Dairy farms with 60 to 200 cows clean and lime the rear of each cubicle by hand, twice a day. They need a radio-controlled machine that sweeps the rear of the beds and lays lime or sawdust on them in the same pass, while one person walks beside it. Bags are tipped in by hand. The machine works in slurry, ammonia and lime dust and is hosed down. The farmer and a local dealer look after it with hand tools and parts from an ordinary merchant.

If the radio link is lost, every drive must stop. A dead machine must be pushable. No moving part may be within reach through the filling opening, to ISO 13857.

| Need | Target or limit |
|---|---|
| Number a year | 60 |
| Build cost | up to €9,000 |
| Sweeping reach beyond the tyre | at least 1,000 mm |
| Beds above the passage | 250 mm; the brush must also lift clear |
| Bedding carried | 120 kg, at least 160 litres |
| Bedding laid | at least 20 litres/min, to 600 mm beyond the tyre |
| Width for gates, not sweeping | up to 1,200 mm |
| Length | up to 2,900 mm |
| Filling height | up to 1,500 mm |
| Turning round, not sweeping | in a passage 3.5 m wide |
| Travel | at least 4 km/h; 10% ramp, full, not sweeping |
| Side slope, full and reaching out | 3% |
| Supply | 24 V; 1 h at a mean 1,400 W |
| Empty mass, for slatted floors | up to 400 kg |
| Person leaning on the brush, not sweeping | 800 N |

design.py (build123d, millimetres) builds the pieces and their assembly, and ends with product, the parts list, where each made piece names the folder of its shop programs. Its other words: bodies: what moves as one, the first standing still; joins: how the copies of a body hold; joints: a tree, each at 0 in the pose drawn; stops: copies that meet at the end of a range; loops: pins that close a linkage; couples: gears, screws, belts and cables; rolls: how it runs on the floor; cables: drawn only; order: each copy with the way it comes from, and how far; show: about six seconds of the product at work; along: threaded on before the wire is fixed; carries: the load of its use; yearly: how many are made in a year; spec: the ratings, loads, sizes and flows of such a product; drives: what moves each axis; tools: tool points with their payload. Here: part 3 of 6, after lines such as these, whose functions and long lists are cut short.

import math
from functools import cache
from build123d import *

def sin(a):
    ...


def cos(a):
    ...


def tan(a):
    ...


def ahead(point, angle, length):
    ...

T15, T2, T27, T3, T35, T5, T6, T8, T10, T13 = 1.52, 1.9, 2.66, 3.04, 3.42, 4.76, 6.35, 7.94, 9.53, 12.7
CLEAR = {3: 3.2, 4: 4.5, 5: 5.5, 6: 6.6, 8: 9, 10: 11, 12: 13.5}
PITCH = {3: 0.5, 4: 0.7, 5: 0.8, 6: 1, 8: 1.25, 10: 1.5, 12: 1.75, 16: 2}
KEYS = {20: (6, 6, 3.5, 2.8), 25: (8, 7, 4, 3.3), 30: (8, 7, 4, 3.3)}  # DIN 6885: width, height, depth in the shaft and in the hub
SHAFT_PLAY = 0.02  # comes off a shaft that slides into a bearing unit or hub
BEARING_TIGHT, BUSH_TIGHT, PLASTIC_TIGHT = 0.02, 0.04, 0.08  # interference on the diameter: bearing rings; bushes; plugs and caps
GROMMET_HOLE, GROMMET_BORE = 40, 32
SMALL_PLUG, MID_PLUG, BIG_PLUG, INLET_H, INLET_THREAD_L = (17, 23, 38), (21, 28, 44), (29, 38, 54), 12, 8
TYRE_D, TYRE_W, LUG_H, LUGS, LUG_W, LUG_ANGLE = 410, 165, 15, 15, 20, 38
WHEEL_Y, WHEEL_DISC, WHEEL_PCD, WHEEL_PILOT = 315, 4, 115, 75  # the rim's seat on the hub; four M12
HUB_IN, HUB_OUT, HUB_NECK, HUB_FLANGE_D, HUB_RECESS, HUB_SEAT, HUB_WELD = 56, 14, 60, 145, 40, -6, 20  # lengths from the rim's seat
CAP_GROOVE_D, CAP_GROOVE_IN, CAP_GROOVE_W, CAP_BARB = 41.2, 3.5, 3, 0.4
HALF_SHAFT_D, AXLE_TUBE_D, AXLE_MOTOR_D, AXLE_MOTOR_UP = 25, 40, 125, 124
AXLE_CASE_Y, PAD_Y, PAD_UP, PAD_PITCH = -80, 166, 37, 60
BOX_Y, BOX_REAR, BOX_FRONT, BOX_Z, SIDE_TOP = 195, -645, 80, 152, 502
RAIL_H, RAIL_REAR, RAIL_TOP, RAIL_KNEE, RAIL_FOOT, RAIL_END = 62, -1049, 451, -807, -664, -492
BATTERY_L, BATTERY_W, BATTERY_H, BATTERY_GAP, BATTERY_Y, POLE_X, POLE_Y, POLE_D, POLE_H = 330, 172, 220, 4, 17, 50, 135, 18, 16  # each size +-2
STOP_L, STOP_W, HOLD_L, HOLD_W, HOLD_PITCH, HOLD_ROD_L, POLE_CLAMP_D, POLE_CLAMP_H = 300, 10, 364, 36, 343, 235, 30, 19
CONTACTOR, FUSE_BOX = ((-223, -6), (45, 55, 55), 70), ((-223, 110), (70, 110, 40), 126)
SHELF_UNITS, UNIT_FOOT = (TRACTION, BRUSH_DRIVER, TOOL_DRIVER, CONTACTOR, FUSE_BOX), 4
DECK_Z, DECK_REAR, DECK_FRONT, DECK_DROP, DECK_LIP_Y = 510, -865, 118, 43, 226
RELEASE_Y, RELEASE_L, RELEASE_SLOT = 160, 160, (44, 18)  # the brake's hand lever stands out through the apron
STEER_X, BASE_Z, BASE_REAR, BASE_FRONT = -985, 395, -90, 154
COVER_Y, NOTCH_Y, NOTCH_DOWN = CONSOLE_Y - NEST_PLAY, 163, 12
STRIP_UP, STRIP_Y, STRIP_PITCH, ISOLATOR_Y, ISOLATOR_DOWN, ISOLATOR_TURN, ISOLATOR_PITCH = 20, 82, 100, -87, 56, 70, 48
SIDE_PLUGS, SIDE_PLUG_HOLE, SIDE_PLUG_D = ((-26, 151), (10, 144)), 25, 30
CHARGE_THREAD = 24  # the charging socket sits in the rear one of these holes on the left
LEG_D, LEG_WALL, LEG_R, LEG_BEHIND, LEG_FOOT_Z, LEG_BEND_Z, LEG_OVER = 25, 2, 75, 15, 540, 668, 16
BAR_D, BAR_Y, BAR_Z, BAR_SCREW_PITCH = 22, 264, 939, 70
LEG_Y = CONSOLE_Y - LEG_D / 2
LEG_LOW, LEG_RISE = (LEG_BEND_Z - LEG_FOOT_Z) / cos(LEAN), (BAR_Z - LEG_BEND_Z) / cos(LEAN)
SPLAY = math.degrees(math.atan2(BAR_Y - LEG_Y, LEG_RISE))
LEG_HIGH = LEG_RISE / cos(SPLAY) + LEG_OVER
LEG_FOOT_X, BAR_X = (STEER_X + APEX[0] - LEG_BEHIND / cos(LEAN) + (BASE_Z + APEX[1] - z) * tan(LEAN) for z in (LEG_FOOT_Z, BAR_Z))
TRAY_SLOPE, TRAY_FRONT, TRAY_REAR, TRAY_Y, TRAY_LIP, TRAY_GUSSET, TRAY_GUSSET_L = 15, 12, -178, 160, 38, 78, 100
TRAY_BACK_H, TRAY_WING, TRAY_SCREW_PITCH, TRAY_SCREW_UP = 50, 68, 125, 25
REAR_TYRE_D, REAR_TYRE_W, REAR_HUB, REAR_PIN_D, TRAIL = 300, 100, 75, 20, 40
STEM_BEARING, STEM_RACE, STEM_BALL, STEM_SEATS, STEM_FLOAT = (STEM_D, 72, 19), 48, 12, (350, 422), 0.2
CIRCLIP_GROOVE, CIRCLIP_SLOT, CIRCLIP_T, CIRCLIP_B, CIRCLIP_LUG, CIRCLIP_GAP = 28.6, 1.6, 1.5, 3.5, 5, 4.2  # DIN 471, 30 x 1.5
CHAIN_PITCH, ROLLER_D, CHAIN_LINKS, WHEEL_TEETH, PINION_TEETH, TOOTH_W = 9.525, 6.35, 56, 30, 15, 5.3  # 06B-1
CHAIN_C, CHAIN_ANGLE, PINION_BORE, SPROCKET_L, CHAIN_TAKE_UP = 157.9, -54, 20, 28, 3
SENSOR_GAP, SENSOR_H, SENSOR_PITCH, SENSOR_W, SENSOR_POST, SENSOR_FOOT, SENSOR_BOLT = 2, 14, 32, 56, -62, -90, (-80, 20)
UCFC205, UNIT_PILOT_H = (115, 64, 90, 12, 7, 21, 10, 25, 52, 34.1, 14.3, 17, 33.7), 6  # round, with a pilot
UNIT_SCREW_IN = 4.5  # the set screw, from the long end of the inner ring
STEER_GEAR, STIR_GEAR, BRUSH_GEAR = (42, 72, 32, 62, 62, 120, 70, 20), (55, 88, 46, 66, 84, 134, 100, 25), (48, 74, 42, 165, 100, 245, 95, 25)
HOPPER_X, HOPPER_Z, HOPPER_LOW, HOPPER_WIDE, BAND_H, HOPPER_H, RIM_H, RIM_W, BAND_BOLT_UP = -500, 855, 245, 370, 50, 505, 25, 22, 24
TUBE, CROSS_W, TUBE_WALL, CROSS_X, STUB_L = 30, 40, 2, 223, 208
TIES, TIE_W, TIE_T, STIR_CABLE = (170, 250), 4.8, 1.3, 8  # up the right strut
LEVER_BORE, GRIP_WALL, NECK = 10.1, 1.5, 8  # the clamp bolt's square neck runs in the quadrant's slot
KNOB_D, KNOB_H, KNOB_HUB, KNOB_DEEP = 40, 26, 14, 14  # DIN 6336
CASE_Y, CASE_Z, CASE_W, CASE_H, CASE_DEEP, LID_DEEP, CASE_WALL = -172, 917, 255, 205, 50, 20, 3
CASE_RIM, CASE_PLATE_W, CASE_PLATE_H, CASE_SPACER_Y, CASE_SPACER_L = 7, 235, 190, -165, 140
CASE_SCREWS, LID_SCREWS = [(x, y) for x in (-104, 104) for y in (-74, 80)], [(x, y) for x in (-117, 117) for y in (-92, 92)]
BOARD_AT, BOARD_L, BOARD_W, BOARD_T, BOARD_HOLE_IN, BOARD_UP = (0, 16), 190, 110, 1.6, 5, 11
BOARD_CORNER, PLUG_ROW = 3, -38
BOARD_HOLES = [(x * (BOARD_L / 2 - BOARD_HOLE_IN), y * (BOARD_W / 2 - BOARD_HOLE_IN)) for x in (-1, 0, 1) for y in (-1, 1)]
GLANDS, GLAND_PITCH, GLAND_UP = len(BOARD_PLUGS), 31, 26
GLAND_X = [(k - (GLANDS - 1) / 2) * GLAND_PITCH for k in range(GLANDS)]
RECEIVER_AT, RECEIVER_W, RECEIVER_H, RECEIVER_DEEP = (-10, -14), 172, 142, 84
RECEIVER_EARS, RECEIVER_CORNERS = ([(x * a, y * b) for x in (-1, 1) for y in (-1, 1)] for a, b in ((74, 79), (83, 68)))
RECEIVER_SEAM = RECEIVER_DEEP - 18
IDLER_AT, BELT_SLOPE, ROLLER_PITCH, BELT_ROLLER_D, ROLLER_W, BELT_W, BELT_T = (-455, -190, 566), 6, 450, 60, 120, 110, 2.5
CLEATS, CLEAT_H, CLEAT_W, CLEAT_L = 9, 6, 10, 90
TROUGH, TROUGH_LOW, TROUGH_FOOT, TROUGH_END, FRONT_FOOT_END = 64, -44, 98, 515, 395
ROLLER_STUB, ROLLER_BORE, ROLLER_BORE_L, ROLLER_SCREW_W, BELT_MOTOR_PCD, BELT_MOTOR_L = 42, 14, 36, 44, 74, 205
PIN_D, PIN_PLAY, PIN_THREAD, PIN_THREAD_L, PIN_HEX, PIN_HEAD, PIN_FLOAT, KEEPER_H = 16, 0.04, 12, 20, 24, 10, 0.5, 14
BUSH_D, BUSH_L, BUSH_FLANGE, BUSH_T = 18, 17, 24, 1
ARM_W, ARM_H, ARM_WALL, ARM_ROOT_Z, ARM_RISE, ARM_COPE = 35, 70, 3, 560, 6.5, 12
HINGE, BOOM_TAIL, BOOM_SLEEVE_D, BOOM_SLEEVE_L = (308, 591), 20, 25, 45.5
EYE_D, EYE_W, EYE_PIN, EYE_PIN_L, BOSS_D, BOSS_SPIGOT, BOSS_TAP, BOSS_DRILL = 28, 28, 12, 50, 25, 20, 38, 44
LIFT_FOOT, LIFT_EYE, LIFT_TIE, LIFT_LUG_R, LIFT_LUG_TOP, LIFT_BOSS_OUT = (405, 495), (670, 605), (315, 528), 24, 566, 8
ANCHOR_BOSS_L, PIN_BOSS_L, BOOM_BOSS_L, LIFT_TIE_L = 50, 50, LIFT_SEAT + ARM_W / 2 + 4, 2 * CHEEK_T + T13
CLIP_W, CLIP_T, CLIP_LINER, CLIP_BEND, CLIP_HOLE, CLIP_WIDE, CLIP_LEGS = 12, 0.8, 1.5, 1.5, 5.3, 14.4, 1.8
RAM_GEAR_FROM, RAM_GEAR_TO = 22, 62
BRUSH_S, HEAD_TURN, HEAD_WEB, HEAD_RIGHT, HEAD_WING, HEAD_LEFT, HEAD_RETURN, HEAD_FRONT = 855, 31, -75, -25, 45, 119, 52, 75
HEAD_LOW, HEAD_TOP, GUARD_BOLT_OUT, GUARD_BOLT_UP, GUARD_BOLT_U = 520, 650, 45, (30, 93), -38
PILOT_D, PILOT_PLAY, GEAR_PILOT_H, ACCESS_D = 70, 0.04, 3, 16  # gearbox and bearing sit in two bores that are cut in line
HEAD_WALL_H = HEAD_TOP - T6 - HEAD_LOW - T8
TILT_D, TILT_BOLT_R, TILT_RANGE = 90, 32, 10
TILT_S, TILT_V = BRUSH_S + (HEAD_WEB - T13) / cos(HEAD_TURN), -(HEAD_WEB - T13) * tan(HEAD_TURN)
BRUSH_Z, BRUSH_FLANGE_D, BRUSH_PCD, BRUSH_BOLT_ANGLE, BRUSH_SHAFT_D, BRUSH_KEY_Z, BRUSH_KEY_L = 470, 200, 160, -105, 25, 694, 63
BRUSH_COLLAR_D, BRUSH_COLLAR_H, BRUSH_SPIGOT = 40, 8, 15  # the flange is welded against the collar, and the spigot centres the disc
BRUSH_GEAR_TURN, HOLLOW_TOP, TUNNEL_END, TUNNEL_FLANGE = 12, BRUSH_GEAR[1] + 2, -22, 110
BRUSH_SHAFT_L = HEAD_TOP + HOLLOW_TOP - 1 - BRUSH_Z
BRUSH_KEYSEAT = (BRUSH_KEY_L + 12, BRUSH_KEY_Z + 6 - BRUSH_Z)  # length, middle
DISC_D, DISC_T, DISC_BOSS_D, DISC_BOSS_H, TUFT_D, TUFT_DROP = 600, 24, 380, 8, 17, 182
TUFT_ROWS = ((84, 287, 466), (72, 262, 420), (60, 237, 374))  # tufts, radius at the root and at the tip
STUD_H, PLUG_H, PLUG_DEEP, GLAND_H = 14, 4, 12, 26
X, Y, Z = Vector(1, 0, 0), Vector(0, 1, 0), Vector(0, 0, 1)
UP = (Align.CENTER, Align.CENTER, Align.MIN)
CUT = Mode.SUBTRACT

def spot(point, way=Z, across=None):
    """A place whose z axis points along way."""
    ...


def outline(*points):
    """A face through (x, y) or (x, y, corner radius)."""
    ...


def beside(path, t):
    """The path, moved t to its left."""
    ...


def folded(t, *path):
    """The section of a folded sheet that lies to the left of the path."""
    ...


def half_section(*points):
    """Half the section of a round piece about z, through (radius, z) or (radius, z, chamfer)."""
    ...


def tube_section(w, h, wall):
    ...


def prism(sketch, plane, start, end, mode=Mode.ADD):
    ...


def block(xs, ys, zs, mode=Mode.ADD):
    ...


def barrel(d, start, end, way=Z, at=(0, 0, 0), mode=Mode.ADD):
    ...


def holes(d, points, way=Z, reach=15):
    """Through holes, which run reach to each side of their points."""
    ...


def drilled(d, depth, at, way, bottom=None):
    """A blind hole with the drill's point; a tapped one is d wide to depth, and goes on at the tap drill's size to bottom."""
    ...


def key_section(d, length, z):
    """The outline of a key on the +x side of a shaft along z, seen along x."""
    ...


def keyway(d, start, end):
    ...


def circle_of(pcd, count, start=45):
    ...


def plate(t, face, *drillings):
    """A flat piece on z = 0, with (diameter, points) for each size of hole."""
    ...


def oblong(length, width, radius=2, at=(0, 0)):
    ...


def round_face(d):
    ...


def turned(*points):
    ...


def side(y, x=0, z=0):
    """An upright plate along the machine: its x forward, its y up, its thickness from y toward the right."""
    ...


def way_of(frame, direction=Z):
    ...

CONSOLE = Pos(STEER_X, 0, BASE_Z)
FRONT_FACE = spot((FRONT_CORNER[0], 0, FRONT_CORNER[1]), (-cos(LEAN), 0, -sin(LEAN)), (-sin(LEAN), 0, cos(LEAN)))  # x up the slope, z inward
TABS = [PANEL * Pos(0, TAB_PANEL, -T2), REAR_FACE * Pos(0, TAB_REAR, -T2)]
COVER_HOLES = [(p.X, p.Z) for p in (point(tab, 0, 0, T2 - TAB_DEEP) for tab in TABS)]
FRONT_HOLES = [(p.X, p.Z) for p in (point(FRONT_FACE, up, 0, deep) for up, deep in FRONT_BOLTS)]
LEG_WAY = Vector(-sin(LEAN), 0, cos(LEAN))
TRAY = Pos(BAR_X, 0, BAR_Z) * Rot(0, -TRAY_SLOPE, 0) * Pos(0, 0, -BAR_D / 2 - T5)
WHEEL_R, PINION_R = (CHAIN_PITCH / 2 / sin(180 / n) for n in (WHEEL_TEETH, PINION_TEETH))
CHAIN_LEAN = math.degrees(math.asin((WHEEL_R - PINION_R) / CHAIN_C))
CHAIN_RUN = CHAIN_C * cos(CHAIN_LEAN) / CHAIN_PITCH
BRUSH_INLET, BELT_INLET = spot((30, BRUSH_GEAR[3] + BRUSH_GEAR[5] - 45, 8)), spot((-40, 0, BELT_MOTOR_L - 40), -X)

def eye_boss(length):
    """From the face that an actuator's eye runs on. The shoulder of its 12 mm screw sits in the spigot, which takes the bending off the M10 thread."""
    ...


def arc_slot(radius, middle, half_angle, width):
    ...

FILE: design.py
def make_outer_arm():
    """Along x from the lift hinge."""
    end = TILT_S - HINGE[0]
    with BuildPart() as part:
        prism(tube_section(ARM_W, ARM_H, ARM_WALL), Plane.YZ, -BOOM_TAIL, end + ARM_W)
        split(bisect_by=Plane((end, 0, 0), z_dir=(cos(HEAD_TURN), sin(HEAD_TURN), 0)), keep=Keep.BOTTOM)
        holes(BOOM_SLEEVE_D, [(0, 0, 0), (LIFT_EYE[0] - HINGE[0], 0, LIFT_EYE[1] - HINGE[1])], Y, ARM_W)
        holes(CLEAR[10], [(end - 35, 0, -ARM_H / 2)], Z, 5)  # drain
    return part.part


def make_boom_boss():
    return eye_boss(BOOM_BOSS_L)


def make_tilt_plate():
    return plate(T13, round_face(TILT_D), (10, circle_of(2 * TILT_BOLT_R, 2, 0)))


WING_TIP = ahead((HEAD_WEB, HEAD_RIGHT), -45, HEAD_WING / cos(45))
HEAD_PATH = ((HEAD_WEB + HEAD_RETURN, HEAD_LEFT), (HEAD_WEB, HEAD_LEFT), (HEAD_WEB, HEAD_RIGHT), WING_TIP)
WING_OUT = Vector(-cos(45), -sin(45), 0)
GUARD_HOLES = [(Vector(*ahead((HEAD_WEB, HEAD_RIGHT), -45, GUARD_BOLT_OUT), z), WING_OUT) for z in GUARD_BOLT_UP] + [(Vector(GUARD_BOLT_U, HEAD_LEFT, z), Y) for z in GUARD_BOLT_UP]


def make_head_wall():
    with BuildPart() as part:
        prism(folded(T6, *HEAD_PATH), Plane.XY, 0, HEAD_WALL_H)
        for middle in (0, 180):  # the head tilts on these slots
            prism(arc_slot(TILT_BOLT_R, middle, TILT_RANGE, CLEAR[10]), Plane((HEAD_WEB, TILT_V, HINGE[1] - HEAD_LOW - T8), x_dir=Y, z_dir=X), 0, T6, CUT)
        for at, way in GUARD_HOLES:
            holes(CLEAR[6], [at], way)
    return part.part


def head_face():
    return outline((HEAD_WEB, HEAD_LEFT, 14), (HEAD_WEB, HEAD_RIGHT, 14), (*WING_TIP, 3), (HEAD_FRONT, WING_TIP[1], 8), (HEAD_FRONT, HEAD_LEFT, 8))


GEAR_HOLES, UNIT_HOLES = circle_of(BRUSH_GEAR[6], 4, 45 + BRUSH_GEAR_TURN), circle_of(UCFC205[2], 4, BRUSH_GEAR_TURN)


def make_head_top():
    return plate(T6, head_face(), (PILOT_D, [(0, 0)]), (CLEAR[8], GEAR_HOLES))


def make_head_bottom():
    """A straight key reaches the gearbox's screws through it."""
    return plate(T8, head_face(), (PILOT_D, [(0, 0)]), (CLEAR[10], UNIT_HOLES), (ACCESS_D, GEAR_HOLES))


def make_head_guard():
    _, _, heel, tip = beside(HEAD_PATH, T6)
    tip = ahead(tip, -45, 1)
    with BuildPart() as part:
        prism(folded(T2, ahead(heel, -45, 22), tip, (HEAD_FRONT - 2, tip[1]), (HEAD_FRONT - 2, HEAD_LEFT - T6), (HEAD_WEB + 22, HEAD_LEFT - T6)), Plane.XY, 6, HEAD_WALL_H - 10)
        for at, way in GUARD_HOLES:
            holes(CLEAR[6], [at], way)
    return part.part


def make_brush_shaft():
    """From the flange's underside. Its keyseat is open at the top, where the key goes in."""
    r, collar, top = (BRUSH_SHAFT_D - SHAFT_PLAY) / 2, BRUSH_COLLAR_D / 2, T8 + BRUSH_COLLAR_H
    with BuildPart() as part:
        revolve(half_section((0, -BRUSH_SPIGOT), (r, -BRUSH_SPIGOT, 1), (r, T8), (collar, T8), (collar, top, 0.5), (r, top), (r, BRUSH_SHAFT_L, 1), (0, BRUSH_SHAFT_L)), Axis.Z)
        drilled(8, 16, (0, 0, BRUSH_SHAFT_L), -Z, 21)
        prism(key_section(BRUSH_SHAFT_D, *BRUSH_KEYSEAT), Plane.YZ, BRUSH_SHAFT_D / 2 - KEYS[BRUSH_SHAFT_D][2], BRUSH_SHAFT_D, CUT)
    return part.part


BRUSH_HOLES = circle_of(BRUSH_PCD, 3, BRUSH_BOLT_ANGLE)


def make_brush_flange():
    return plate(T8, round_face(BRUSH_FLANGE_D), (BRUSH_SHAFT_D + 0.2, [(0, 0)]), (CLEAR[10], BRUSH_HOLES))


def make_control_board():
    return plate(BOARD_T, oblong(BOARD_L, BOARD_W, BOARD_CORNER), (CLEAR[3], BOARD_HOLES))


# ---------------------------------------------------------------- bought: fasteners
FLANGE_HEADS = {5: (8, 5.4, 11.8), 6: (10, 6.6, 14.2), 8: (13, 8.1, 18), 10: (15, 9.2, 22.3), 12: (16, 11.5, 26.6)}  # DIN 6921: flats, height, flange
HEXAGONS = {4: (7, 2.8, 3.2, 5), 5: (8, 3.5, 4.7, 6.2), 6: (10, 4, 5.2, 7), 8: (13, 5.3, 6.8, 9.2), 10: (16, 6.4, 8.4, 11.4), 12: (18, 7.5, 10.8, 14.4), 16: (24, 10, 14.8, 19.6)}  # flats, head, nut, lock nut
ROUND_HEADS = {3: (5.6, 2.4, 2), 4: (8, 3.1, 2.5), 5: (9.5, 2.75, 3), 6: (10.5, 3.3, 4), 8: (14, 4.4, 5), 10: (17.5, 5.5, 6)}  # diameter, height, key
SHOULDERS = {10: (8, 13, 16, 7, 5), 12: (10, 16, 18, 9, 6)}  # ISO 7379: thread, its length, head, its height, key
WELD_NUTS = {5: (9, 4), 6: (11, 5), 8: (14, 6.5)}  # flats, height
WASHERS_7089 = {5: (5.3, 10, 1), 8: (8.4, 16, 1.6), 12: (13, 24, 2.5), 16: (17, 30, 3)}  # bore, diameter, thickness
PANEL_NUT_H, GLAND_NUT_H, WELD_STUD_L = 6, 3, 16


def hexagon(flats, start, end, mode=Mode.ADD):
    with BuildSketch() as face:
        RegularPolygon(flats / 2, 6, major_radius=False)
    prism(face.sketch, Plane.XY, start, end, mode)


def shank(d, length):
    revolve(half_section((0, -length), (d / 2, -length, 0.6 * PITCH[d]), (d / 2, 0), (0, 0)), Axis.Z)


@cache
def flange_bolt(d, length):
    flats, high, flange = FLANGE_HEADS[d]
    with BuildPart() as part:
        hexagon(flats, 0, high)
        barrel(flange, 0, 0.2 * d)
        shank(d, length)
    return part.part


@cache
def flange_nut(d):
    flats, _, flange = FLANGE_HEADS[d]
    with BuildPart() as part:
        hexagon(flats, 0, d)
        barrel(flange, 0, 0.2 * d)
        barrel(d, 0, d, mode=CUT)
    return part.part


@cache
def hex_bolt(d, length):
    with BuildPart() as part:
        hexagon(HEXAGONS[d][0], 0, HEXAGONS[d][1])
        shank(d, length)
    return part.part


@cache
def nut(d, flats, high, collar=0):
    with BuildPart() as part:
        hexagon(flats, 0, high)
        if collar:
            barrel(0.92 * flats, high, collar)
        barrel(d, 0, max(high, collar), mode=CUT)
    return part.part


def weld_nut(d):
    return nut(d, *WELD_NUTS[d])


def washer(d):
    bore, outer, t = WASHERS_7089[d]
    return ring(bore, outer, 0, t)

def make_weld_stud():
    return turned((0, 0), (3.75, 0), (3.75, 0.8), (3, 0.8), (3, WELD_STUD_L, 0.6), (0, WELD_STUD_L))


def lock_nut(d):
    return nut(d, HEXAGONS[d][0], *HEXAGONS[d][2:])


@cache
def round_screw(d, length):
    head, high, key = ROUND_HEADS[d]
    with BuildPart() as part:
        revolve(half_section((0, 0), (head / 2, 0), (head / 2, 0.3 * high), (0.4 * head, 0.7 * high), (0.22 * head + 0.5, high), (0, high)), Axis.Z)
        hexagon(key, 0.3 * high, high, CUT)
        shank(d, length)
    return part.part


SUNK_HEAD_D = 11.2  # ISO 10642, M5


def sunk_screw(d, length):
    """From the top of its head."""
    with BuildPart() as part:
        revolve(half_section((0, 0), (SUNK_HEAD_D / 2, 0), (0, -SUNK_HEAD_D / 2)), Axis.Z)
        shank(d, length)
        hexagon(0.6 * d, -0.4 * d, 0, CUT)
    return part.part


def make_circlip():
    inner, across = CIRCLIP_GROOVE / 2, CIRCLIP_GAP / 2 + 2
    with BuildPart() as part:
        with BuildSketch():
            with Locations((0, 0.2 * CIRCLIP_B)):
                Circle(inner + 0.8 * CIRCLIP_B)
            Rectangle(CIRCLIP_GAP + 8, inner + CIRCLIP_LUG, align=(Align.CENTER, Align.MAX))
            Circle(inner + CIRCLIP_LUG, mode=Mode.INTERSECT)
            Circle(inner, mode=CUT)
            Rectangle(CIRCLIP_GAP, 2 * inner, align=(Align.CENTER, Align.MAX), mode=CUT)
            with Locations((-across, -inner - 2.5), (across, -inner - 2.5)):
                Circle(1, mode=CUT)
        extrude(amount=CIRCLIP_T)
    return part.part


def cap_screw(d, length):
    with BuildPart() as part:
        revolve(half_section((0, 0), (0.75 * d + 0.5, 0), (0.75 * d + 0.5, d, 0.1 * d), (0, d)), Axis.Z)
        hexagon(0.75 * d, 0.45 * d, d, CUT)
        shank(d, length)
    return part.part


CLAMP_BOLT_L, NECK_L = 30, 5


def make_clamp_bolt():
    with BuildPart() as part:
        revolve(Plane.XZ * outline((0, 0), (10, 0), (6, 4.5, 8), (0, 4.5)), Axis.Z)
        block((-NECK / 2, NECK / 2), (-NECK / 2, NECK / 2), (-NECK_L, 0))
        shank(8, CLAMP_BOLT_L)
    return part.part


def make_clamp_knob():
    with BuildPart() as part:
        with BuildSketch(Plane.XY.offset(KNOB_H / 2)) as star:
            Circle(KNOB_D / 2)
            with PolarLocations(0.56 * KNOB_D, 7):
                Circle(0.15 * KNOB_D, mode=CUT)
            fillet(star.vertices(), 0.06 * KNOB_D)
        extrude(amount=KNOB_H / 2)
        fillet(part.edges().group_by(Axis.Z)[-1], 1.2)
        barrel(KNOB_HUB, 0, KNOB_H / 2)
        barrel(8, 0, KNOB_DEEP, mode=CUT)
    return part.part


@cache
def set_screw(d, length):
    with BuildPart() as part:
        shank(d, length)
        hexagon(d / 2, -d / 2, 0, CUT)
    return part.part


@cache
def shoulder_screw(d, length):
    thread, long, head, high, key = SHOULDERS[d]
    with BuildPart() as part:
        shank(thread, long)
        barrel(d - 0.03, 0, length)
        barrel(head, length, length + high)
        hexagon(key, length + 0.4 * high, length + high, CUT)
    return part.part


def shaft_key(d, length, z):
    prism(key_section(d, length, z), Plane.YZ, d / 2 - KEYS[d][2], d / 2 - KEYS[d][2] + KEYS[d][1])


def parallel_key(d, length):
    """DIN 6885 A, as it lies in a shaft of d along z."""
    with BuildPart() as part:
        shaft_key(d, length, 0)
    return part.part


def tube_plug(w, h, wall):
    with BuildPart() as part:
        prism(oblong(w, h, 2 * wall), Plane.XY, 0, PLUG_H)
        chamfer(part.edges().group_by(Axis.Z)[-1], 1.5)
        prism(oblong(w - 2 * wall + PLASTIC_TIGHT, h - 2 * wall + PLASTIC_TIGHT, wall + PLASTIC_TIGHT / 2), Plane.XY, -PLUG_DEEP, 0)
    return part.part


def round_plug(d, bore, high, deep):
    r = (bore + PLASTIC_TIGHT) / 2
    return turned((0, -deep), (r, -deep, 1), (r, 0), (d / 2, 0), (d / 2, high, high / 2), (0, high))


def make_hub_cap():
    r, deep = HUB_RECESS / 2 - 0.1, CAP_GROOVE_IN + CAP_GROOVE_W
    barb = [(r, -deep), (r + 0.1 + CAP_BARB, -CAP_GROOVE_IN - 0.8), (r + 0.1 + CAP_BARB, -CAP_GROOVE_IN - 0.2), (r, -CAP_GROOVE_IN - 0.2)]
    return turned((0, 0), (r - 1.2, 0), (r - 1.2, -deep), *barb, (r, 0), (r + 3, 0), (r + 3, 1.5, 0.7), (0, 1.5))


def make_side_plug():
    r = SIDE_PLUG_HOLE / 2 - 0.05
    return turned((0, 0), (r - 1.3, 0), (r - 1.3, -7), (r - 0.5, -7), (r + 0.5, -T3 - 0.6), (r, -T3), (r, 0), (SIDE_PLUG_D / 2, 0), (SIDE_PLUG_D / 2, 1.5, 0.5), (3, 1.5), (3, 1), (0, 1))


def make_cable_tie():
    """Round a strut along x, and the cable on its +y face."""
    def loop(grow):
        with BuildSketch() as face:
            RectangleRounded(TUBE + 2 * grow, TUBE + 2 * grow, 2 * TUBE_WALL + grow)
            with Locations(((TUBE + STIR_CABLE) / 2, 0)):
                Circle(STIR_CABLE / 2 + grow)
            make_hull()
        return face.sketch

    with BuildPart() as part:
        prism(loop(TIE_T), Plane.YZ, -TIE_W / 2, TIE_W / 2)
        block((-4, 4), (-4, 4), (-TUBE / 2 - 5.6, -TUBE / 2))
        prism(loop(0), Plane.YZ, -TIE_W, TIE_W, CUT)
    return part.part


def clip_band(size):
    """The cable runs along y, and the screw lies toward +x."""
    d, screw, end, _, _ = size
    r, bend = d / 2 + CLIP_LINER + CLIP_T / 2, CLIP_BEND + CLIP_T / 2
    middle, upper = r + CLIP_T / 2, CLIP_LEGS - CLIP_T / 2
    fall = math.degrees(math.asin((middle - upper - bend) / (r + bend)))
    knee = (r + bend) * cos(fall)
    with BuildPart() as part:
        with BuildLine(Plane.XZ) as path:
            Line((end, CLIP_T / 2), (0, CLIP_T / 2))
            CenterArc((0, middle), r, -90, -270 - fall)
            CenterArc((knee, upper + bend), bend, 180 - fall, 90 + fall)
            Line((knee, upper), (end, upper))
        with BuildSketch(Plane((end, 0, CLIP_T / 2), x_dir=Y, z_dir=-X)):
            Rectangle(CLIP_W, CLIP_T)
        sweep(path=path.line)
        holes(CLIP_HOLE, [(screw, 0)], Z, 5)
        fillet(part.edges().filter_by(Axis.Z).group_by(Axis.X)[-1], 0.4 * CLIP_W)
    return part.part


def clip_liner(size):
    d, _, _, run, arc = size
    with BuildPart() as part:
        with BuildSketch(Plane.YZ) as channel:
            with Locations((0, CLIP_LINER / 2)):
                Rectangle(CLIP_WIDE, 2 * CLIP_T + CLIP_LINER)
            with Locations((0, CLIP_T / 2)):
                Rectangle(CLIP_W + 0.1, CLIP_T + 0.1, mode=CUT)
            with Locations((0, -0.5)):
                Rectangle(CLIP_W - 4, 1.2, mode=CUT)
        extrude(amount=run)
        revolve(channel.sketch, axis=Axis((0, 0, d / 2 + CLIP_LINER + CLIP_T), Y), revolution_arc=arc)
        split(bisect_by=Plane.XY)
    return part.part


@cache
def grommet(t):
    r, bore = GROMMET_HOLE / 2, GROMMET_BORE / 2
    return turned((bore, -t - 2, 1), (r + 2, -t - 2, 1), (r + 2, -t), (r, -t), (r, 0), (r + 3, 0), (r + 3, 2.5, 1), (bore, 2.5, 1))


def cable_entry(t, ways):
    """A grommet with a closed membrane, which seals on each cable that pierces it."""
    with BuildPart() as part:
        add(grommet(t))
        barrel(GROMMET_BORE + 2, -t, 0)
        for d, *at in ways:
            holes(d, [at])
    return part.part


def inlet(size, at):
    """The socket of a motor plug."""
    barrel(size[0], -4, INLET_H, way_of(at), at.position)


def motor_plug(size):
    """From its socket's end."""
    bore, d, long = size
    with BuildPart() as part:
        revolve(half_section((bore / 2, -INLET_THREAD_L), (d / 2, -INLET_THREAD_L, 1), (d / 2, 6, 1), (0.4 * d, 6), (0.4 * d, long - 12), (0.44 * d, long - 12), (0.44 * d, long, 3), (0, long), (0, 0), (bore / 2, 0)), Axis.Z)
    return part.part


def make_cable_gland():
    with BuildPart() as part:
        hexagon(19, 0, 5)
        revolve(half_section((0, -8), (8, -8), (8, 10), (9.3, 10), (9.3, GLAND_H, 3), (0, GLAND_H)), Axis.Z)
        barrel(10.4, -8, GLAND_H, mode=CUT)
    return part.part


# ---------------------------------------------------------------- bought: bearings and drives
def make_flanged_bush():
    bore, r = PIN_D / 2 + 0.02, (BUSH_D + BUSH_TIGHT) / 2
    return turned((bore, BUSH_T - BUSH_L), (r, BUSH_T - BUSH_L, 0.4), (r, 0), (BUSH_FLANGE / 2, 0), (BUSH_FLANGE / 2, BUSH_T), (bore, BUSH_T))


def ring(bore, d, start, end):
    return turned((bore / 2, start), (d / 2, start), (d / 2, end), (bore / 2, end))


def stem_ring(d, play):
    race, wide, ball = STEM_RACE / 2 + play, STEM_BEARING[2], STEM_BALL / 2 + play
    return turned((d / 2, 0), (race, 0), (race, wide / 2 - ball), (race + ball, wide / 2), (race, wide / 2 + ball), (race, wide), (d / 2, wide))


def unit_housing(unit):
    """The oval housing of a flange unit with the insert's outer ring; its bolts lie on x."""
    long, wide, pitch, hole, flange, high, middle, _, seat, _, _, outer, rim = unit
    with BuildPart() as part:
        with BuildSketch():
            Circle(wide / 2)
            with Locations((-pitch / 2, 0), (pitch / 2, 0)):
                Circle((long - pitch) / 2)
            make_hull()
        extrude(amount=flange)
        revolve(half_section((0, flange), (wide / 2 - 2, flange), (0.46 * wide, high), (0, high)), Axis.Z)
        barrel(rim + 0.1, 0, high, mode=CUT)
        barrel(seat - 4, 0, middle - outer / 2, mode=CUT)
        barrel(seat - 4, middle + outer / 2, high, mode=CUT)
        holes(hole, circle_of(pitch, 2, 0), reach=high)
        barrel(6, wide / 2 - 5, wide / 2 + 6, Y, (0, 0, (flange + high) / 2))  # grease nipple
    return part.part


def make_round_housing():
    """Of the brush's flange unit, with the insert's outer ring."""
    d, boss, pitch, hole, flange, high, middle, _, seat, _, _, outer, rim = UCFC205
    pilot = (PILOT_D - PILOT_PLAY) / 2
    with BuildPart() as part:
        revolve(half_section((0, -UNIT_PILOT_H), (pilot, -UNIT_PILOT_H, 0.5), (pilot, 0), (d / 2, 0), (d / 2, flange, 1), (boss / 2, flange), (boss / 2, high, 1), (0, high)), Axis.Z)
        barrel(rim + 0.1, 0, high, mode=CUT)
        barrel(seat - 4, -UNIT_PILOT_H, middle - outer / 2, mode=CUT)
        barrel(seat - 4, middle + outer / 2, high, mode=CUT)
        holes(hole, circle_of(pitch, 4, 0), reach=high)
        barrel(6, boss / 2 - 3, boss / 2 + 6, Vector(cos(45), -sin(45), 0), (0, 0, (flange + high) / 2))  # grease nipple
    return part.part


def unit_screw_z(unit):
    return unit[6] - unit[10] + unit[9] - UNIT_SCREW_IN


def unit_ring(unit):
    middle, bore, _, long, short, _, rim = unit[6:]
    with BuildPart() as part:
        add(ring(bore, rim, middle - short, middle - short + long))
        barrel(6, 0, -rim, Y, (0, 0, unit_screw_z(unit)), CUT)
    return part.part


def worm_case(size, end=None):
    """A worm gearbox on z = 0, its output along z, its worm along y from end."""
    half, high, off, start, motor_d, _, pcd, shaft = size
    worm = (-off, 0, high / 2)
    with BuildPart() as part:
        prism(oblong(2 * half - 8, 2 * half - 8, 12), Plane.XY, 0, high)
        for z in (0, high - 8):
            prism(oblong(2 * half, 2 * half, 7), Plane.XY, z, z + 8)
        barrel(0.72 * high, end or -half, start, Y, worm)
        barrel(min(high - 4, motor_d), half + 2, start, Y, worm)
        barrel(motor_d, start - 8, start, Y, worm)
        barrel(shaft + 10.1, 0, high, mode=CUT)
        for at in circle_of(pcd, 4):
            barrel(8, 0, 17, at=at, mode=CUT)
    return part.part


STEER_KEY = 8


def make_steering_gearbox():
    """A flush screw plug closes the worm's free end. The key that opens it also fits the worm, and steers a dead machine."""
    half, high, off = STEER_GEAR[:3]
    with BuildPart() as part:
        add(worm_case(STEER_GEAR))
        prism(outline(*circle_of(STEER_KEY / cos(30), 6, 0)), Plane((-off, 0, high / 2), z_dir=-Y), half - 6, half + 1, CUT)
    return part.part


def make_brush_gearbox():
    """Its worm runs in a square, ribbed tunnel with two bolted flanges."""
    half, high, off, start, _, _, pcd, shaft = BRUSH_GEAR
    face, flange = -off - 30, 9
    with BuildPart() as part:
        add(worm_case(BRUSH_GEAR, TUNNEL_END))
        prism(oblong(half, start - 8 - TUNNEL_END, 5, (face + half / 2, (start - 8 + TUNNEL_END) / 2)), Plane.XY, 19, high + 2)
        for z in (10, high):
            prism(oblong(half + 8, TUNNEL_FLANGE, 5, (face + half / 2 - 4, TUNNEL_END + TUNNEL_FLANGE / 2)), Plane.XY, z, z + flange)
            for y in (TUNNEL_END + 8, TUNNEL_END + TUNNEL_FLANGE - 8):
                barrel(8, z + flange, z + flange + 5, at=(face - 3, y, 0))
        with Locations((face, TUNNEL_END + TUNNEL_FLANGE / 2, 0.65 * high)):
            with Locations(*[(0, 0, k * 12) for k in (-1, 0, 1)]):
                Box(6, TUNNEL_FLANGE - 30, 3)
        holes(8, circle_of(pcd, 4), reach=17)
        revolve(half_section((shaft / 2 + 5.05, 0), (shaft / 2 + 5.05, -GEAR_PILOT_H), ((PILOT_D - PILOT_PLAY) / 2, -GEAR_PILOT_H, 0.5), ((PILOT_D - PILOT_PLAY) / 2, 0)), Axis.Z)
    return part.part


def worm_motor(size, plug, at):
    """at: its socket. One that stands beside the motor has a terminal box under it."""
    _, high, off, start, d, long, *_ = size
    with BuildPart() as part:
        revolve(spot((-off, start, high / 2), Y) * half_section((0, 0), (d / 2, 0), (d / 2, long - 22), (d / 2 - 3, long - 20), (d / 2 - 3, long, 6), (0, long)), Axis((-off, 0, high / 2), Y))
        if at.position.X > d / 2 - off:
            block((-off, at.position.X + plug[1] / 2), (at.position.Y - plug[1] / 2, at.position.Y + plug[1] / 2), (at.position.Z - 18, at.position.Z))
        inlet(plug, at)
    return part.part


def worm_shaft(size, collar, long, key_l):
    high, d = size[1], size[7]
    with BuildPart() as part:
        barrel(d + 10, -collar, high - 2)
        barrel(d - SHAFT_PLAY, -long, 2)
        shaft_key(d, key_l, key_l / 2 + 3 - long)
        barrel(8, -long, 19 - long, mode=CUT)
    return part.part


def make_hollow_shaft():
    with BuildPart() as part:
        barrel(BRUSH_SHAFT_D + 10, 1, HOLLOW_TOP)
        barrel(BRUSH_SHAFT_D + 17, BRUSH_GEAR[1] + 0.1, HOLLOW_TOP)
        barrel(BRUSH_SHAFT_D, 1, HOLLOW_TOP, mode=CUT)
        keyway(BRUSH_SHAFT_D, 1, HOLLOW_TOP)
    return part.part


SPROCKET_SCREW_Z = 16


def sprocket(teeth, bore, hub):
    """06B-1, the teeth's middle on z = 0, a gap and the keyway toward +x."""
    r, seat = CHAIN_PITCH / 2 / sin(180 / teeth), ROLLER_D / 2 + 0.15
    gap = outline((r - seat, -seat * 0.5), (r - seat, seat * 0.5), (r - seat * 0.5, seat), (r + 3, seat * 1.45), (r + 3, -seat * 1.45), (r - seat * 0.5, -seat))
    with BuildPart() as part:
        with BuildSketch(Plane.XY.offset(-TOOTH_W / 2)):
            Circle(r + 2)
            with PolarLocations(0, teeth):
                add(gap, mode=CUT)
        extrude(amount=TOOTH_W)
        barrel(hub, -TOOTH_W / 2 - 1, SPROCKET_L - TOOTH_W / 2)
        barrel(bore, -SPROCKET_L, SPROCKET_L, mode=CUT)
        keyway(bore, -SPROCKET_L, SPROCKET_L)
        barrel(6, 0, hub, Y, (0, 0, SPROCKET_SCREW_Z), CUT)
    return part.part


def make_chain():
    """Round the stem's sprocket at the origin and the pinion on +x."""
    wrap, pins = PINION_TEETH * (0.5 - CHAIN_LEAN / 180), []
    for k in range(CHAIN_LINKS):
        if k < CHAIN_RUN:
            pins.append(ahead(ahead((0, 0), 90 - CHAIN_LEAN, WHEEL_R), -CHAIN_LEAN, k * CHAIN_PITCH))
        elif k < CHAIN_RUN + wrap:
            pins.append(ahead((CHAIN_C, 0), 90 - CHAIN_LEAN - (k - CHAIN_RUN) * 360 / PINION_TEETH, PINION_R))
        elif k < 2 * CHAIN_RUN + wrap:
            pins.append(ahead(ahead((CHAIN_C, 0), CHAIN_LEAN - 90, PINION_R), 180 + CHAIN_LEAN, (k - CHAIN_RUN - wrap) * CHAIN_PITCH))
        else:
            pins.append(ahead((0, 0), CHAIN_LEAN - 90 - (k - 2 * CHAIN_RUN - wrap) * 360 / WHEEL_TEETH, WHEEL_R))
    loop = pins[-1:] + pins + pins[:1]
    plates = outline(*beside(loop, 4.1)[1:-1]) - outline(*beside(loop, -4.1)[1:-1])
    with BuildPart() as part:
        for z in (-5.3, 2.9):
            prism(plates, Plane.XY, z, z + 2.4)
        with Locations(*pins):
            Cylinder(ROLLER_D / 2 - 0.2, 6)
    return part.part


def make_angle_sensor():
    with BuildPart() as part:
        barrel(26, -SENSOR_H, 0)
        prism(oblong(12, SENSOR_PITCH + 10, 5), Plane.XY, -8, 0)
        holes(4, [(0, s * SENSOR_PITCH / 2, 0) for s in (1, -1)])
    return part.part


def ram_housing(size, pin, socket):
    """From the rear pin; the rod points to +z and the motor lies toward +x."""
    closed, _, tube, rod_d, motor, long, off, nose = size
    with BuildPart() as part:
        with BuildSketch(Plane.XY.offset(RAM_GEAR_FROM)):
            with Locations((off / 2, 0)):
                SlotCenterToCenter(off, max(tube, motor + 2) if pin == Y else tube)
        extrude(amount=RAM_GEAR_TO - RAM_GEAR_FROM)
        barrel(motor, RAM_GEAR_FROM + 2, RAM_GEAR_TO + long, at=(off, 0, 0))
        barrel(tube - 0.5, RAM_GEAR_TO, closed - nose)
        barrel(EYE_D, -EYE_W / 2, EYE_W / 2, pin)
        barrel(rod_d, 0, RAM_GEAR_FROM)
        inlet(SMALL_PLUG, socket)
        barrel(rod_d + 0.1, RAM_GEAR_FROM + 6, closed, mode=CUT)
        holes(EYE_PIN + 0.1, [(0, 0, 0)], pin)
    return part.part


def ram_rod(size, pin):
    """From the front pin."""
    with BuildPart() as part:
        barrel(size[3], RAM_GEAR_FROM + 8 - size[0], 0)
        barrel(EYE_D, -EYE_W / 2, EYE_W / 2, pin)
        holes(EYE_PIN + 0.1, [(0, 0, 0)], pin)
    return part.part


AXLE_END, AXLE_MOTOR_Y, AXLE_BRAKE_Y, AXLE_BRAKE_D = WHEEL_Y - HUB_IN - 3, (AXLE_CASE_Y + 35, 135), 175, 96


def make_transaxle_housing():
    with BuildPart() as part:
        for grow, half in ((0, 35), (8, 7)):  # the gear case and the flange where its halves meet
            with BuildSketch(Plane.XZ.offset(-AXLE_CASE_Y)):
                Circle(66 + grow)
                with Locations((0, AXLE_MOTOR_UP)):
                    Circle(63 + grow)
                make_hull()
            extrude(amount=half, both=True)
        barrel(78, AXLE_CASE_Y - 55, AXLE_CASE_Y + 60, Y)
        barrel(AXLE_TUBE_D, -AXLE_END, AXLE_END, Y)
        for s in (1, -1):
            block((-PAD_PITCH / 2 - 12, PAD_PITCH / 2 + 12), (s * (PAD_Y - 18), s * (PAD_Y + 18)), (PAD_UP - 6, PAD_UP))
            block((-12, 12), (s * (PAD_Y - 18), s * (PAD_Y + 18)), (0, PAD_UP))
            barrel(HALF_SHAFT_D + 5.1, AXLE_CASE_Y + s * 18, s * AXLE_END, Y, mode=CUT)
        holes(8.5, [(x * PAD_PITCH / 2, s * PAD_Y, PAD_UP) for x in (1, -1) for s in (1, -1)])
    return part.part


def make_transaxle_motor():
    with BuildPart() as part:
        barrel(AXLE_MOTOR_D, *AXLE_MOTOR_Y, Y, (0, 0, AXLE_MOTOR_UP))
        block((-AXLE_MOTOR_D / 2 - 10, 0), (60, 110), (AXLE_MOTOR_UP + 25, AXLE_MOTOR_UP + 65))  # terminal box
    return part.part


def make_transaxle_brake():
    with BuildPart() as part:
        barrel(AXLE_BRAKE_D, AXLE_MOTOR_Y[1], AXLE_BRAKE_Y, Y, (0, 0, AXLE_MOTOR_UP))
        barrel(8, 0, RELEASE_L, X, (0, RELEASE_Y, AXLE_MOTOR_UP))
        barrel(16, RELEASE_L - 25, RELEASE_L, X, (0, RELEASE_Y, AXLE_MOTOR_UP))
    return part.part


BRAKE_SWITCH_X, BRAKE_SWITCH_UP = 60, 26


def make_brake_switch():
    """On the brake, with its plunger on the hand lever: closed only while the lever is home."""
    with BuildPart() as part:
        block((BRAKE_SWITCH_X - 24, BRAKE_SWITCH_X + 10), (RELEASE_Y - 9, RELEASE_Y + 9), (AXLE_MOTOR_UP + 8, AXLE_MOTOR_UP + BRAKE_SWITCH_UP))
        barrel(5, AXLE_MOTOR_UP + 4, AXLE_MOTOR_UP + 8, at=(BRAKE_SWITCH_X, RELEASE_Y, 0))
        barrel(AXLE_BRAKE_D, AXLE_MOTOR_Y[1], AXLE_BRAKE_Y, Y, (0, 0, AXLE_MOTOR_UP), CUT)
    return part.part


def half_shaft(s):
    with BuildPart() as part:
        barrel(HALF_SHAFT_D + 5, s * AXLE_CASE_Y + 18.1 - WHEEL_Y, -HUB_IN)
        barrel(HALF_SHAFT_D - SHAFT_PLAY, -HUB_IN, HUB_SEAT - 1)
        shaft_key(HALF_SHAFT_D, 40, HUB_SEAT - 25)
        barrel(8, HUB_SEAT - 21, HUB_SEAT, mode=CUT)
    return part.part


def make_belt_motor():
    with BuildPart() as part:
        revolve(half_section((11.05, 0), (44, 0), (44, 12), (32, 12), (32, 55), (40, 55), (40, BELT_MOTOR_L, 6), (0, BELT_MOTOR_L), (0, 40), (11.05, 40)), Axis.Z)
        holes(6, circle_of(BELT_MOTOR_PCD, 4))
        inlet(MID_PLUG, BELT_INLET)
    return part.part


SHAFT_FLAT = ROLLER_BORE / 2 - 1


def make_belt_motor_shaft():
    tip = ROLLER_W / 2 - ROLLER_BORE_L + 2 - TROUGH - T3
    with BuildPart() as part:
        barrel(22, ROLLER_W / 2 - TROUGH - T3, 39.9)
        barrel(ROLLER_BORE - SHAFT_PLAY, tip, 0)
        block((SHAFT_FLAT, ROLLER_BORE), (-ROLLER_BORE, ROLLER_BORE), (tip, tip + 28), CUT)
    return part.part


def make_belt():
    r = BELT_ROLLER_D / 2
    with BuildPart() as part:
        with BuildSketch():
            with Locations((ROLLER_PITCH / 2, 0)):
                SlotCenterToCenter(ROLLER_PITCH, 2 * (r + BELT_T))
                SlotCenterToCenter(ROLLER_PITCH, 2 * r, mode=CUT)
        extrude(amount=BELT_W / 2, both=True)
        with BuildLine(mode=Mode.PRIVATE) as run:
            Line((0, r + BELT_T), (ROLLER_PITCH, r + BELT_T))
            CenterArc((ROLLER_PITCH, 0), r + BELT_T, 90, -180)
            Line((ROLLER_PITCH, -r - BELT_T), (0, -r - BELT_T))
            CenterArc((0, 0), r + BELT_T, -90, -180)
        path = run.wire()
        for k in range(CLEATS):
            at = (k + 0.8) / CLEATS
            place, way = path @ at, path % at
            out = Z.cross(way) if Z.cross(way).dot(place - X * ROLLER_PITCH / 2) > 0 else way.cross(Z)
            with Locations(spot(place - out, out, way)):
                Box(CLEAT_W, CLEAT_L, CLEAT_H + 1, align=UP)
    return part.part


# ---------------------------------------------------------------- bought: wheels and brush
TYRE_MID = 2.5  # outboard of the rim's seat


def make_drive_rim():
    with BuildPart() as part:
        outer = [(119, -69), (119, -66), (104, -63), (102, -45), (93, -35), (93, 40), (102, 50), (104, 68), (119, 71), (119, 74)]
        inner = [(102, 71), (99, 52), (90, 42), (90, 22), (73, WHEEL_DISC), (WHEEL_PILOT / 2, WHEEL_DISC), (WHEEL_PILOT / 2, 0), (75, 0), (90, 16), (90, -37), (99, -47), (102, -66)]
        revolve(half_section(*outer, *inner), Axis.Z)
        holes(CLEAR[12], circle_of(WHEEL_PCD, 4, 0))
    return part.part


def make_tyre_valve():
    with BuildPart() as part:
        revolve(half_section((0, 0), (5, 0), (5, 8), (3.5, 16), (4.5, 16), (4.5, 28, 1), (0, 28)), Axis.Z)
    return part.part


def both_sides(*half):
    """A tyre's section, from its half on the +z side."""
    return Plane.XZ * outline(*half, *[(p[0], -p[1], *p[2:]) for p in half[::-1]])


def make_drive_tyre():
    r, w, root, back = TYRE_D / 2, TYRE_W / 2, TYRE_D / 2 - LUG_H, 52 * tan(LUG_ANGLE)
    lug = ((-LUG_W / 2, -6), (LUG_W / 2, -6), (back + LUG_W / 2, 46), (back + LUG_W / 2 + 12, w + 2), (back + 8 - LUG_W / 2, w + 2), (back - LUG_W / 2, 46))
    with BuildPart() as part:
        for k in range(2 * LUGS):
            prism(outline(*[(x, z * (-1) ** k) for x, z in lug]), Plane.YZ.rotated((0, 0, k * 180 / LUGS)), r - 60, r + 5)
        revolve(both_sides((165, w - 1), (r - 18, w - 2), (r - 8, w - 10), (r - 3, 50), (r, 22)), Axis.Z, mode=Mode.INTERSECT)
        revolve(both_sides((104, 65.5), (119, 68.5), (140, w - 2, 45), (170, w - 4), (root - 9, w - 12), (root - 3, 55), (root, 25)), Axis.Z)
        revolve(both_sides((100, 56), (root - 30, 66), (root - 12, 45)), Axis.Z, mode=CUT)
    return part.part


def make_rear_rim():
    half = [(21, REAR_HUB / 2 - 2), (24, REAR_HUB / 2 - 2), (24, 10), (44, 10), (49, 16), (49, 31), (60, 37), (66, 37), (66, 33), (52, 29)]
    return turned(*half, *[(r, -z) for r, z in half[::-1]])


def make_rear_tyre():
    r, w = REAR_TYRE_D / 2, REAR_TYRE_W / 2
    with BuildPart() as part:
        revolve(both_sides((52, 29), (66, 33), (98, w + 2, 60), (r - 18, w - 4), (r - 8, w - 12), (r - 2, 23), (r - 7, 23), (r - 7, 19), (r - 1, 19), (r, 2), (r - 7, 2)), Axis.Z)
        with PolarLocations(r, 36):
            Box(11, 5, REAR_TYRE_W, mode=CUT)
        revolve(both_sides((50, 24), (r - 40, 38), (r - 18, 22)), Axis.Z, mode=CUT)
    return part.part


def make_brush_disc():
    r, bore, low = DISC_D / 2, BRUSH_SHAFT_D / 2 + 0.1, -DISC_BOSS_H - DISC_T
    with BuildPart() as part:
        revolve(half_section((bore, low), (r, low), (r, 2 - DISC_BOSS_H, 2), (r - 14, 2 - DISC_BOSS_H), (r - 18, -DISC_BOSS_H), (DISC_BOSS_D / 2 + 3, -DISC_BOSS_H), (DISC_BOSS_D / 2, 0), (bore, 0, 1)), Axis.Z)
        holes(36, circle_of(290, 10, 10), reach=40)
        holes(10, BRUSH_HOLES, reach=40)
    return part.part


def make_bristles():
    with BuildPart() as part:
        revolve(half_section((224, -14), (DISC_D / 2 - 1, -14), (DISC_D / 2 - 1, 0), (224, 0)), Axis.Z)
        for count, root, tip in TUFT_ROWS:
            run, thick = Vector(root - tip, 0, TUFT_DROP), 0.95 * math.pi * tip / count
            with BuildPart(mode=Mode.PRIVATE) as tuft:
                with BuildSketch(spot((tip, 0, -7 - TUFT_DROP), run, Y)):
                    RegularPolygon(thick, 6)
                extrude(amount=run.length, taper=math.degrees(math.atan((thick - TUFT_D / 2) * cos(30) / run.length)))
            with PolarLocations(0, count):
                add(tuft.part)
    return part.part


# ---------------------------------------------------------------- bought: electrics
def make_battery():
    with BuildPart() as part:
        prism(oblong(BATTERY_W, BATTERY_L, 6), Plane.XY, 0, BATTERY_H)
        for s in (1, -1):
            barrel(POLE_D, BATTERY_H, BATTERY_H + POLE_H, at=(-POLE_X, s * POLE_Y, 0))
    return part.part


def pole_clamp(length):
    """With its insulating cover; the long one holds a fuse. The cable leaves toward +x."""
    with BuildPart() as part:
        prism(oblong(length, POLE_CLAMP_D, 12, ((length - POLE_CLAMP_D) / 2, 0)), Plane.XY, 0, POLE_CLAMP_H)
        fillet(part.edges().group_by(Axis.Z)[-1], 2)
        barrel(POLE_D, 0, POLE_H + 0.5, mode=CUT)
    return part.part


def studs(size):
    return [(0, s * (size[1] / 2 - 12)) for s in (1, -1)]


FUSE_TERMINALS = [(k * 13, s * (FUSE_BOX[1][1] / 2 - 9)) for s in (-1, 1) for k in range(-2, 3)]


def footed_unit(size, pitch, fins=0, lid=False):
    """A potted controller or contactor with two feet and two terminal studs, or a fuse box with a row of terminals at each end of its lid."""
    w, long, high = size
    with BuildPart() as part:
        prism(oblong(w, long, 4), Plane.XY, 0, high)
        prism(oblong(20, pitch + 14, 5), Plane.XY, 0, UNIT_FOOT)
        holes(CLEAR[5], [(0, s * pitch / 2) for s in (1, -1)])
        if fins:
            with Locations((0, 0, high)):
                with GridLocations(w / (fins + 1), 1, fins, 1):
                    Box(4, long - 50, 10, mode=CUT)
        if lid:
            prism(oblong(w - 2, long - 38, 3), Plane.XY, high, high + STUD_H)
        for at in FUSE_TERMINALS if lid else studs(size):
            barrel(8 if lid else 12, high, high + STUD_H, at=at)
    return part.part


def make_case_base():
    with BuildPart() as part:
        prism(oblong(CASE_W, CASE_H, 9), Plane.XY, 0, CASE_DEEP)
        for z in (0, CASE_DEEP - CASE_RIM):
            prism(oblong(CASE_W + 3, CASE_H + 3, 10.5), Plane.XY, z, z + CASE_RIM)
        prism(oblong(CASE_W - 2 * CASE_WALL, CASE_H - 2 * CASE_WALL, 6), Plane.XY, CASE_WALL, CASE_DEEP, CUT)
        for at in LID_SCREWS:
            barrel(16, 0, CASE_DEEP, at=at)
            barrel(4, CASE_DEEP - 14, CASE_DEEP, at=at, mode=CUT)
        for at in BOARD_SCREWS:
            barrel(8, 0, BOARD_UP, at=at)
            barrel(3, 1.5, BOARD_UP, at=at, mode=CUT)
        holes(CLEAR[5], CASE_SCREWS, reach=CASE_WALL)
        holes(16.2, [(x, -CASE_H / 2, GLAND_UP) for x in GLAND_X], Y, CASE_WALL)
    return part.part


def make_case_lid():
    with BuildPart() as part:
        prism(oblong(CASE_W, CASE_H, 9), Plane.XY, 0, LID_DEEP)
        fillet(part.edges().group_by(Axis.Z)[-1], 4)
        prism(oblong(CASE_W - 2 * CASE_WALL, CASE_H - 2 * CASE_WALL, 6), Plane.XY, 0, LID_DEEP - CASE_WALL, CUT)
        for at in LID_SCREWS:
            barrel(16, 0, LID_DEEP - CASE_WALL, at=at)
            barrel(10, LID_DEEP - 6, LID_DEEP, at=at, mode=CUT)
        holes(CLEAR[4], LID_SCREWS, reach=LID_DEEP)
        for at in EAR_SCREWS:
            barrel(10, LID_DEEP - 12, LID_DEEP - 1, at=at)
            barrel(4, LID_DEEP - 10, LID_DEEP, at=at, mode=CUT)
    return part.part


BOARD_SCREWS = [(BOARD_AT[0] + x, BOARD_AT[1] + y) for x, y in BOARD_HOLES]
EAR_SCREWS = [(RECEIVER_AT[0] + x, RECEIVER_AT[1] + y) for x, y in RECEIVER_EARS]
EAR_H, PLUG_W, PLUG_L, PLUG_Z, PLUG_GLAND = 6, 112, 78, 48, 36


def make_receiver():
    with BuildPart() as part:
        prism(oblong(RECEIVER_W, RECEIVER_H, 10), Plane.XY, 0, RECEIVER_DEEP)
        fillet(part.edges().group_by(Axis.Z)[-1], 7)
        prism(oblong(RECEIVER_W + 6, RECEIVER_H + 6, 12), Plane.XY, RECEIVER_SEAM - 8, RECEIVER_SEAM)  # seam of the lid
        for at in RECEIVER_CORNERS:
            barrel(14, RECEIVER_SEAM - 16, RECEIVER_SEAM, at=at)
            barrel(13, RECEIVER_SEAM, RECEIVER_DEEP, at=at, mode=CUT)
            barrel(4, RECEIVER_SEAM - 14, RECEIVER_SEAM, at=at, mode=CUT)
        prism(oblong(RECEIVER_W - 34, RECEIVER_H - 34, 6), Plane.XY, RECEIVER_DEEP - 1.5, RECEIVER_DEEP, CUT)
        for x, y in RECEIVER_EARS:
            prism(oblong(16, 26, 7, (x, y - math.copysign(6, y))), Plane.XY, 0, EAR_H)
        holes(CLEAR[4], RECEIVER_EARS)
        top = RECEIVER_H / 2
        revolve(spot((-24, top, 36), Y) * half_section((0, 0), (15, 0), (15, 8), (7, 22), (3, 45), (3, 98, 1.5), (0, 98)), Axis((-24, 0, 36), Y))  # aerial
    return part.part


def make_receiver_plug():
    with BuildPart() as part:
        prism(oblong(PLUG_W, PLUG_L, 6, (0, -RECEIVER_H / 2 - 3 - PLUG_L / 2)), Plane.XY, PLUG_Z - 23, PLUG_Z + 23)
        block((-PLUG_W / 2 - 6, PLUG_W / 2 + 6), (-RECEIVER_H / 2 - 16, -RECEIVER_H / 2), (PLUG_Z - 27, PLUG_Z + 9))
    return part.part


def make_plug_gland():
    with BuildPart() as part:
        hexagon(36, 0, 22)
        revolve(half_section((0, 22), (16, 22), (16, PLUG_GLAND, 5), (0, PLUG_GLAND)), Axis.Z)
    return part.part


CONTROL_DEEP, CONTACT_DEEP, ISOLATOR_DEEP, STRIP_DEEP, CHARGE_DEEP = 34, 47, 42, 16, 28


def control(*front):
    """A 22 mm panel control with this profile in front of the panel."""
    return turned((0, -CONTROL_DEEP), (9, -CONTROL_DEEP), (9, -14), (11, -14), (11, 0), *front)


def make_stop_button_body():
    return turned((0, -14), (11, -14), (11, 0), (18, 0), (18, 8, 1), (15, 8), (15, 22, 1), (9.1, 22), (9.1, 6), (0, 6))


def make_stop_button_head():
    return turned((0, 12), (9, 12), (9, 29), (20, 29, 1.5), (20, 42, 1), (14, 47), (0, 48))


def make_stop_button_contacts():
    with BuildPart() as part:
        block((-15, 15), (-19, 19), (-CONTACT_DEEP, -14))
    return part.part


def make_key_switch():
    with BuildPart() as part:
        add(control((14.5, 0), (14.5, 8, 2), (8, 8), (8, 12), (0, 12)))
        prism(outline((-4, 10), (4, 10), (4, 18), (11, 21, 3), (11, 36, 6), (-11, 36, 6), (-11, 21, 3), (-4, 18)), Plane.YZ, -1.2, 1.2)
    return part.part


def make_speed_knob():
    return control((13.5, 0), (13.5, 3, 1), (10.5, 3), (10, 13, 2), (0, 13))

def make_charge_socket():
    r = CHARGE_THREAD / 2
    return turned((0, -CHARGE_DEEP), (9, -CHARGE_DEEP), (9, -14), (r, -14), (r, 0), (15, 0), (15, 4), (13, 4), (13, 14, 2), (0, 14))


def make_gauge():
    return turned((0, -40), (26, -40), (26, 0), (31, 0), (31, 7, 2.5), (23, 7), (23, 6), (24, 6), (24, 4), (0, 4))


def make_gauge_face():
    with BuildPart() as part:
        barrel(47.8, 4, 6)
        block((-14, 14), (-7, 7), (5.4, 6), CUT)
    return part.part


def make_isolator():
    """From behind the panel's back."""
    with BuildPart() as part:
        revolve(half_section((0, -ISOLATOR_DEEP), (25, -ISOLATOR_DEEP, 3), (25, 0), (11, 0), (11, 26), (6.1, 26), (6.1, 16.1), (9, 16.1), (9, 11.9), (6.1, 11.9), (6.1, 10), (0, 10)), Axis.Z)
        block((-2.2, 2.2), (0, 8.7), (14, 26), CUT)  # the key's peg goes in here and turns
        for s in (1, -1):
            barrel(10, -ISOLATOR_DEEP - STUD_H, -ISOLATOR_DEEP, at=(s * 13, 0, 0))
            barrel(14, -14, 0, at=(0, s * ISOLATOR_PITCH / 2, 0))
            barrel(4, -12, 0, at=(0, s * ISOLATOR_PITCH / 2, 0), mode=CUT)
    return part.part


def make_isolator_cap():
    """It hangs by its tether from a ring on the barrel."""
    hang, at = 34, T2 + PANEL_NUT_H + 1
    with BuildPart() as part:
        with BuildSketch(Plane.XY.offset(at)):
            with Locations((0, -hang / 2)):
                Circle(hang / 2 + 7)
                Circle(hang / 2 + 2, mode=CUT)
                Rectangle(hang, 2 * hang, align=(Align.MAX, Align.CENTER), mode=CUT)
            Circle(14)
            Circle(11.1, mode=CUT)
        extrude(amount=2)
        barrel(25, at, at + 14, at=(0, -hang, 0))
        barrel(21, at + 2, at + 14, at=(0, -hang, 0), mode=CUT)
    return part.part


def make_isolator_key():
    with BuildPart() as part:
        barrel(12, 10, 40)
        barrel(4, 0, 8.3, X, (0, 0, 14))
        prism(outline((-8, 36), (8, 36), (34, 48, 5), (34, 66, 8), (-20, 66, 8), (-20, 44, 5)), Plane.XZ, -5, 5)
    return part.part


def make_terminal_strip():
    with BuildPart() as part:
        block((-STRIP_PITCH / 2 - 7, STRIP_PITCH / 2 + 7), (-7, 7), (-STRIP_DEEP, 0))
        holes(4, [(s * STRIP_PITCH / 2, 0) for s in (1, -1)], reach=12)
    return part.part


# ---------------------------------------------------------------- where the copies stand; a fastener's z points out of the work
SIDES = (1, -1)


def on(frame, points, z=0, way=Z):
    return [frame * spot((x, y, z), way) for x, y in points]


def pair(outer, t, x=0, z=0):
    """Two upright plates of thickness t, their outer faces at y = outer and -outer."""
    return [side(outer, x, z), side(t - outer, x, z)]


def upright(x, y, z):
    """For a tube that is built along x."""
    return spot((x, y, z), -X, Z)


DECK = Pos(0, 0, DECK_Z)
REAR_X, FRONT_X = HOPPER_X - CROSS_X, HOPPER_X + CROSS_X
COVER, FRONT_COVER = CONSOLE, CONSOLE * FRONT_FACE
COVER_TABS = [COVER * tab * spot((x, 0, 0), X, -Y) for tab in TABS for x in (-COVER_Y, COVER_Y - T8)]
COVER_BOLTS = [CONSOLE * spot((x, s * BOX_Y, z), Y * s) for x, z in COVER_HOLES + FRONT_HOLES[:1] for s in SIDES]
COVER_SHIMS = [CONSOLE * spot((x, s * COVER_Y, z), Y * s) for x, z in COVER_HOLES + FRONT_HOLES for s in SIDES]
RAIL_BOLTS = [CONSOLE * spot((FRONT_HOLES[1][0], s * (BOX_Y + T10 + T3), FRONT_HOLES[1][1]), Y * s) for s in SIDES]
RAILS = pair(BOX_Y + T10, T10, RAIL_REAR, RAIL_TOP)
RAIL_TABS = pair(BOX_Y + T10 + T3, T3, STEER_X + FRONT_HOLES[1][0], BASE_Z + FRONT_HOLES[1][1])
CHARGE_SOCKET, *HOLE_PLUGS = [CONSOLE * spot((x, s * BOX_Y, z), Y * s, LEG_WAY) for s in SIDES for x, z in SIDE_PLUGS]
CHARGE_NUT = CHARGE_SOCKET * spot((0, 0, -T3), -Z)
COVER_NUTS = [CONSOLE * spot((x, s * (COVER_Y - T2), z), -Y * s) for x, z in FRONT_HOLES for s in SIDES]
LEGS = [spot((LEG_FOOT_X, s * LEG_Y, LEG_FOOT_Z), LEG_WAY, Y * s) for s in SIDES]
LEG_PLUGS = [leg * Pos(0, 0, LEG_LOW) * Rot(0, SPLAY, 0) * Pos(0, 0, LEG_HIGH) for leg in LEGS]
BAR_SCREWS, BAR_NUTS = (on(TRAY, [(0, k * BAR_SCREW_PITCH) for k in (-1, 0, 1)], z, way) for z, way in ((T5 + BAR_D, Z), (-T3, -Z)))
TRAY_BACK = TRAY * Pos(TRAY_REAR - T3, 0, 0)
TRAY_SCREWS, TRAY_NUTS = ([TRAY_BACK * spot((x, k * TRAY_SCREW_PITCH, TRAY_SCREW_UP), way) for k in (-1, 0, 1)] for x, way in ((0, -X), (2 * T3, X)))
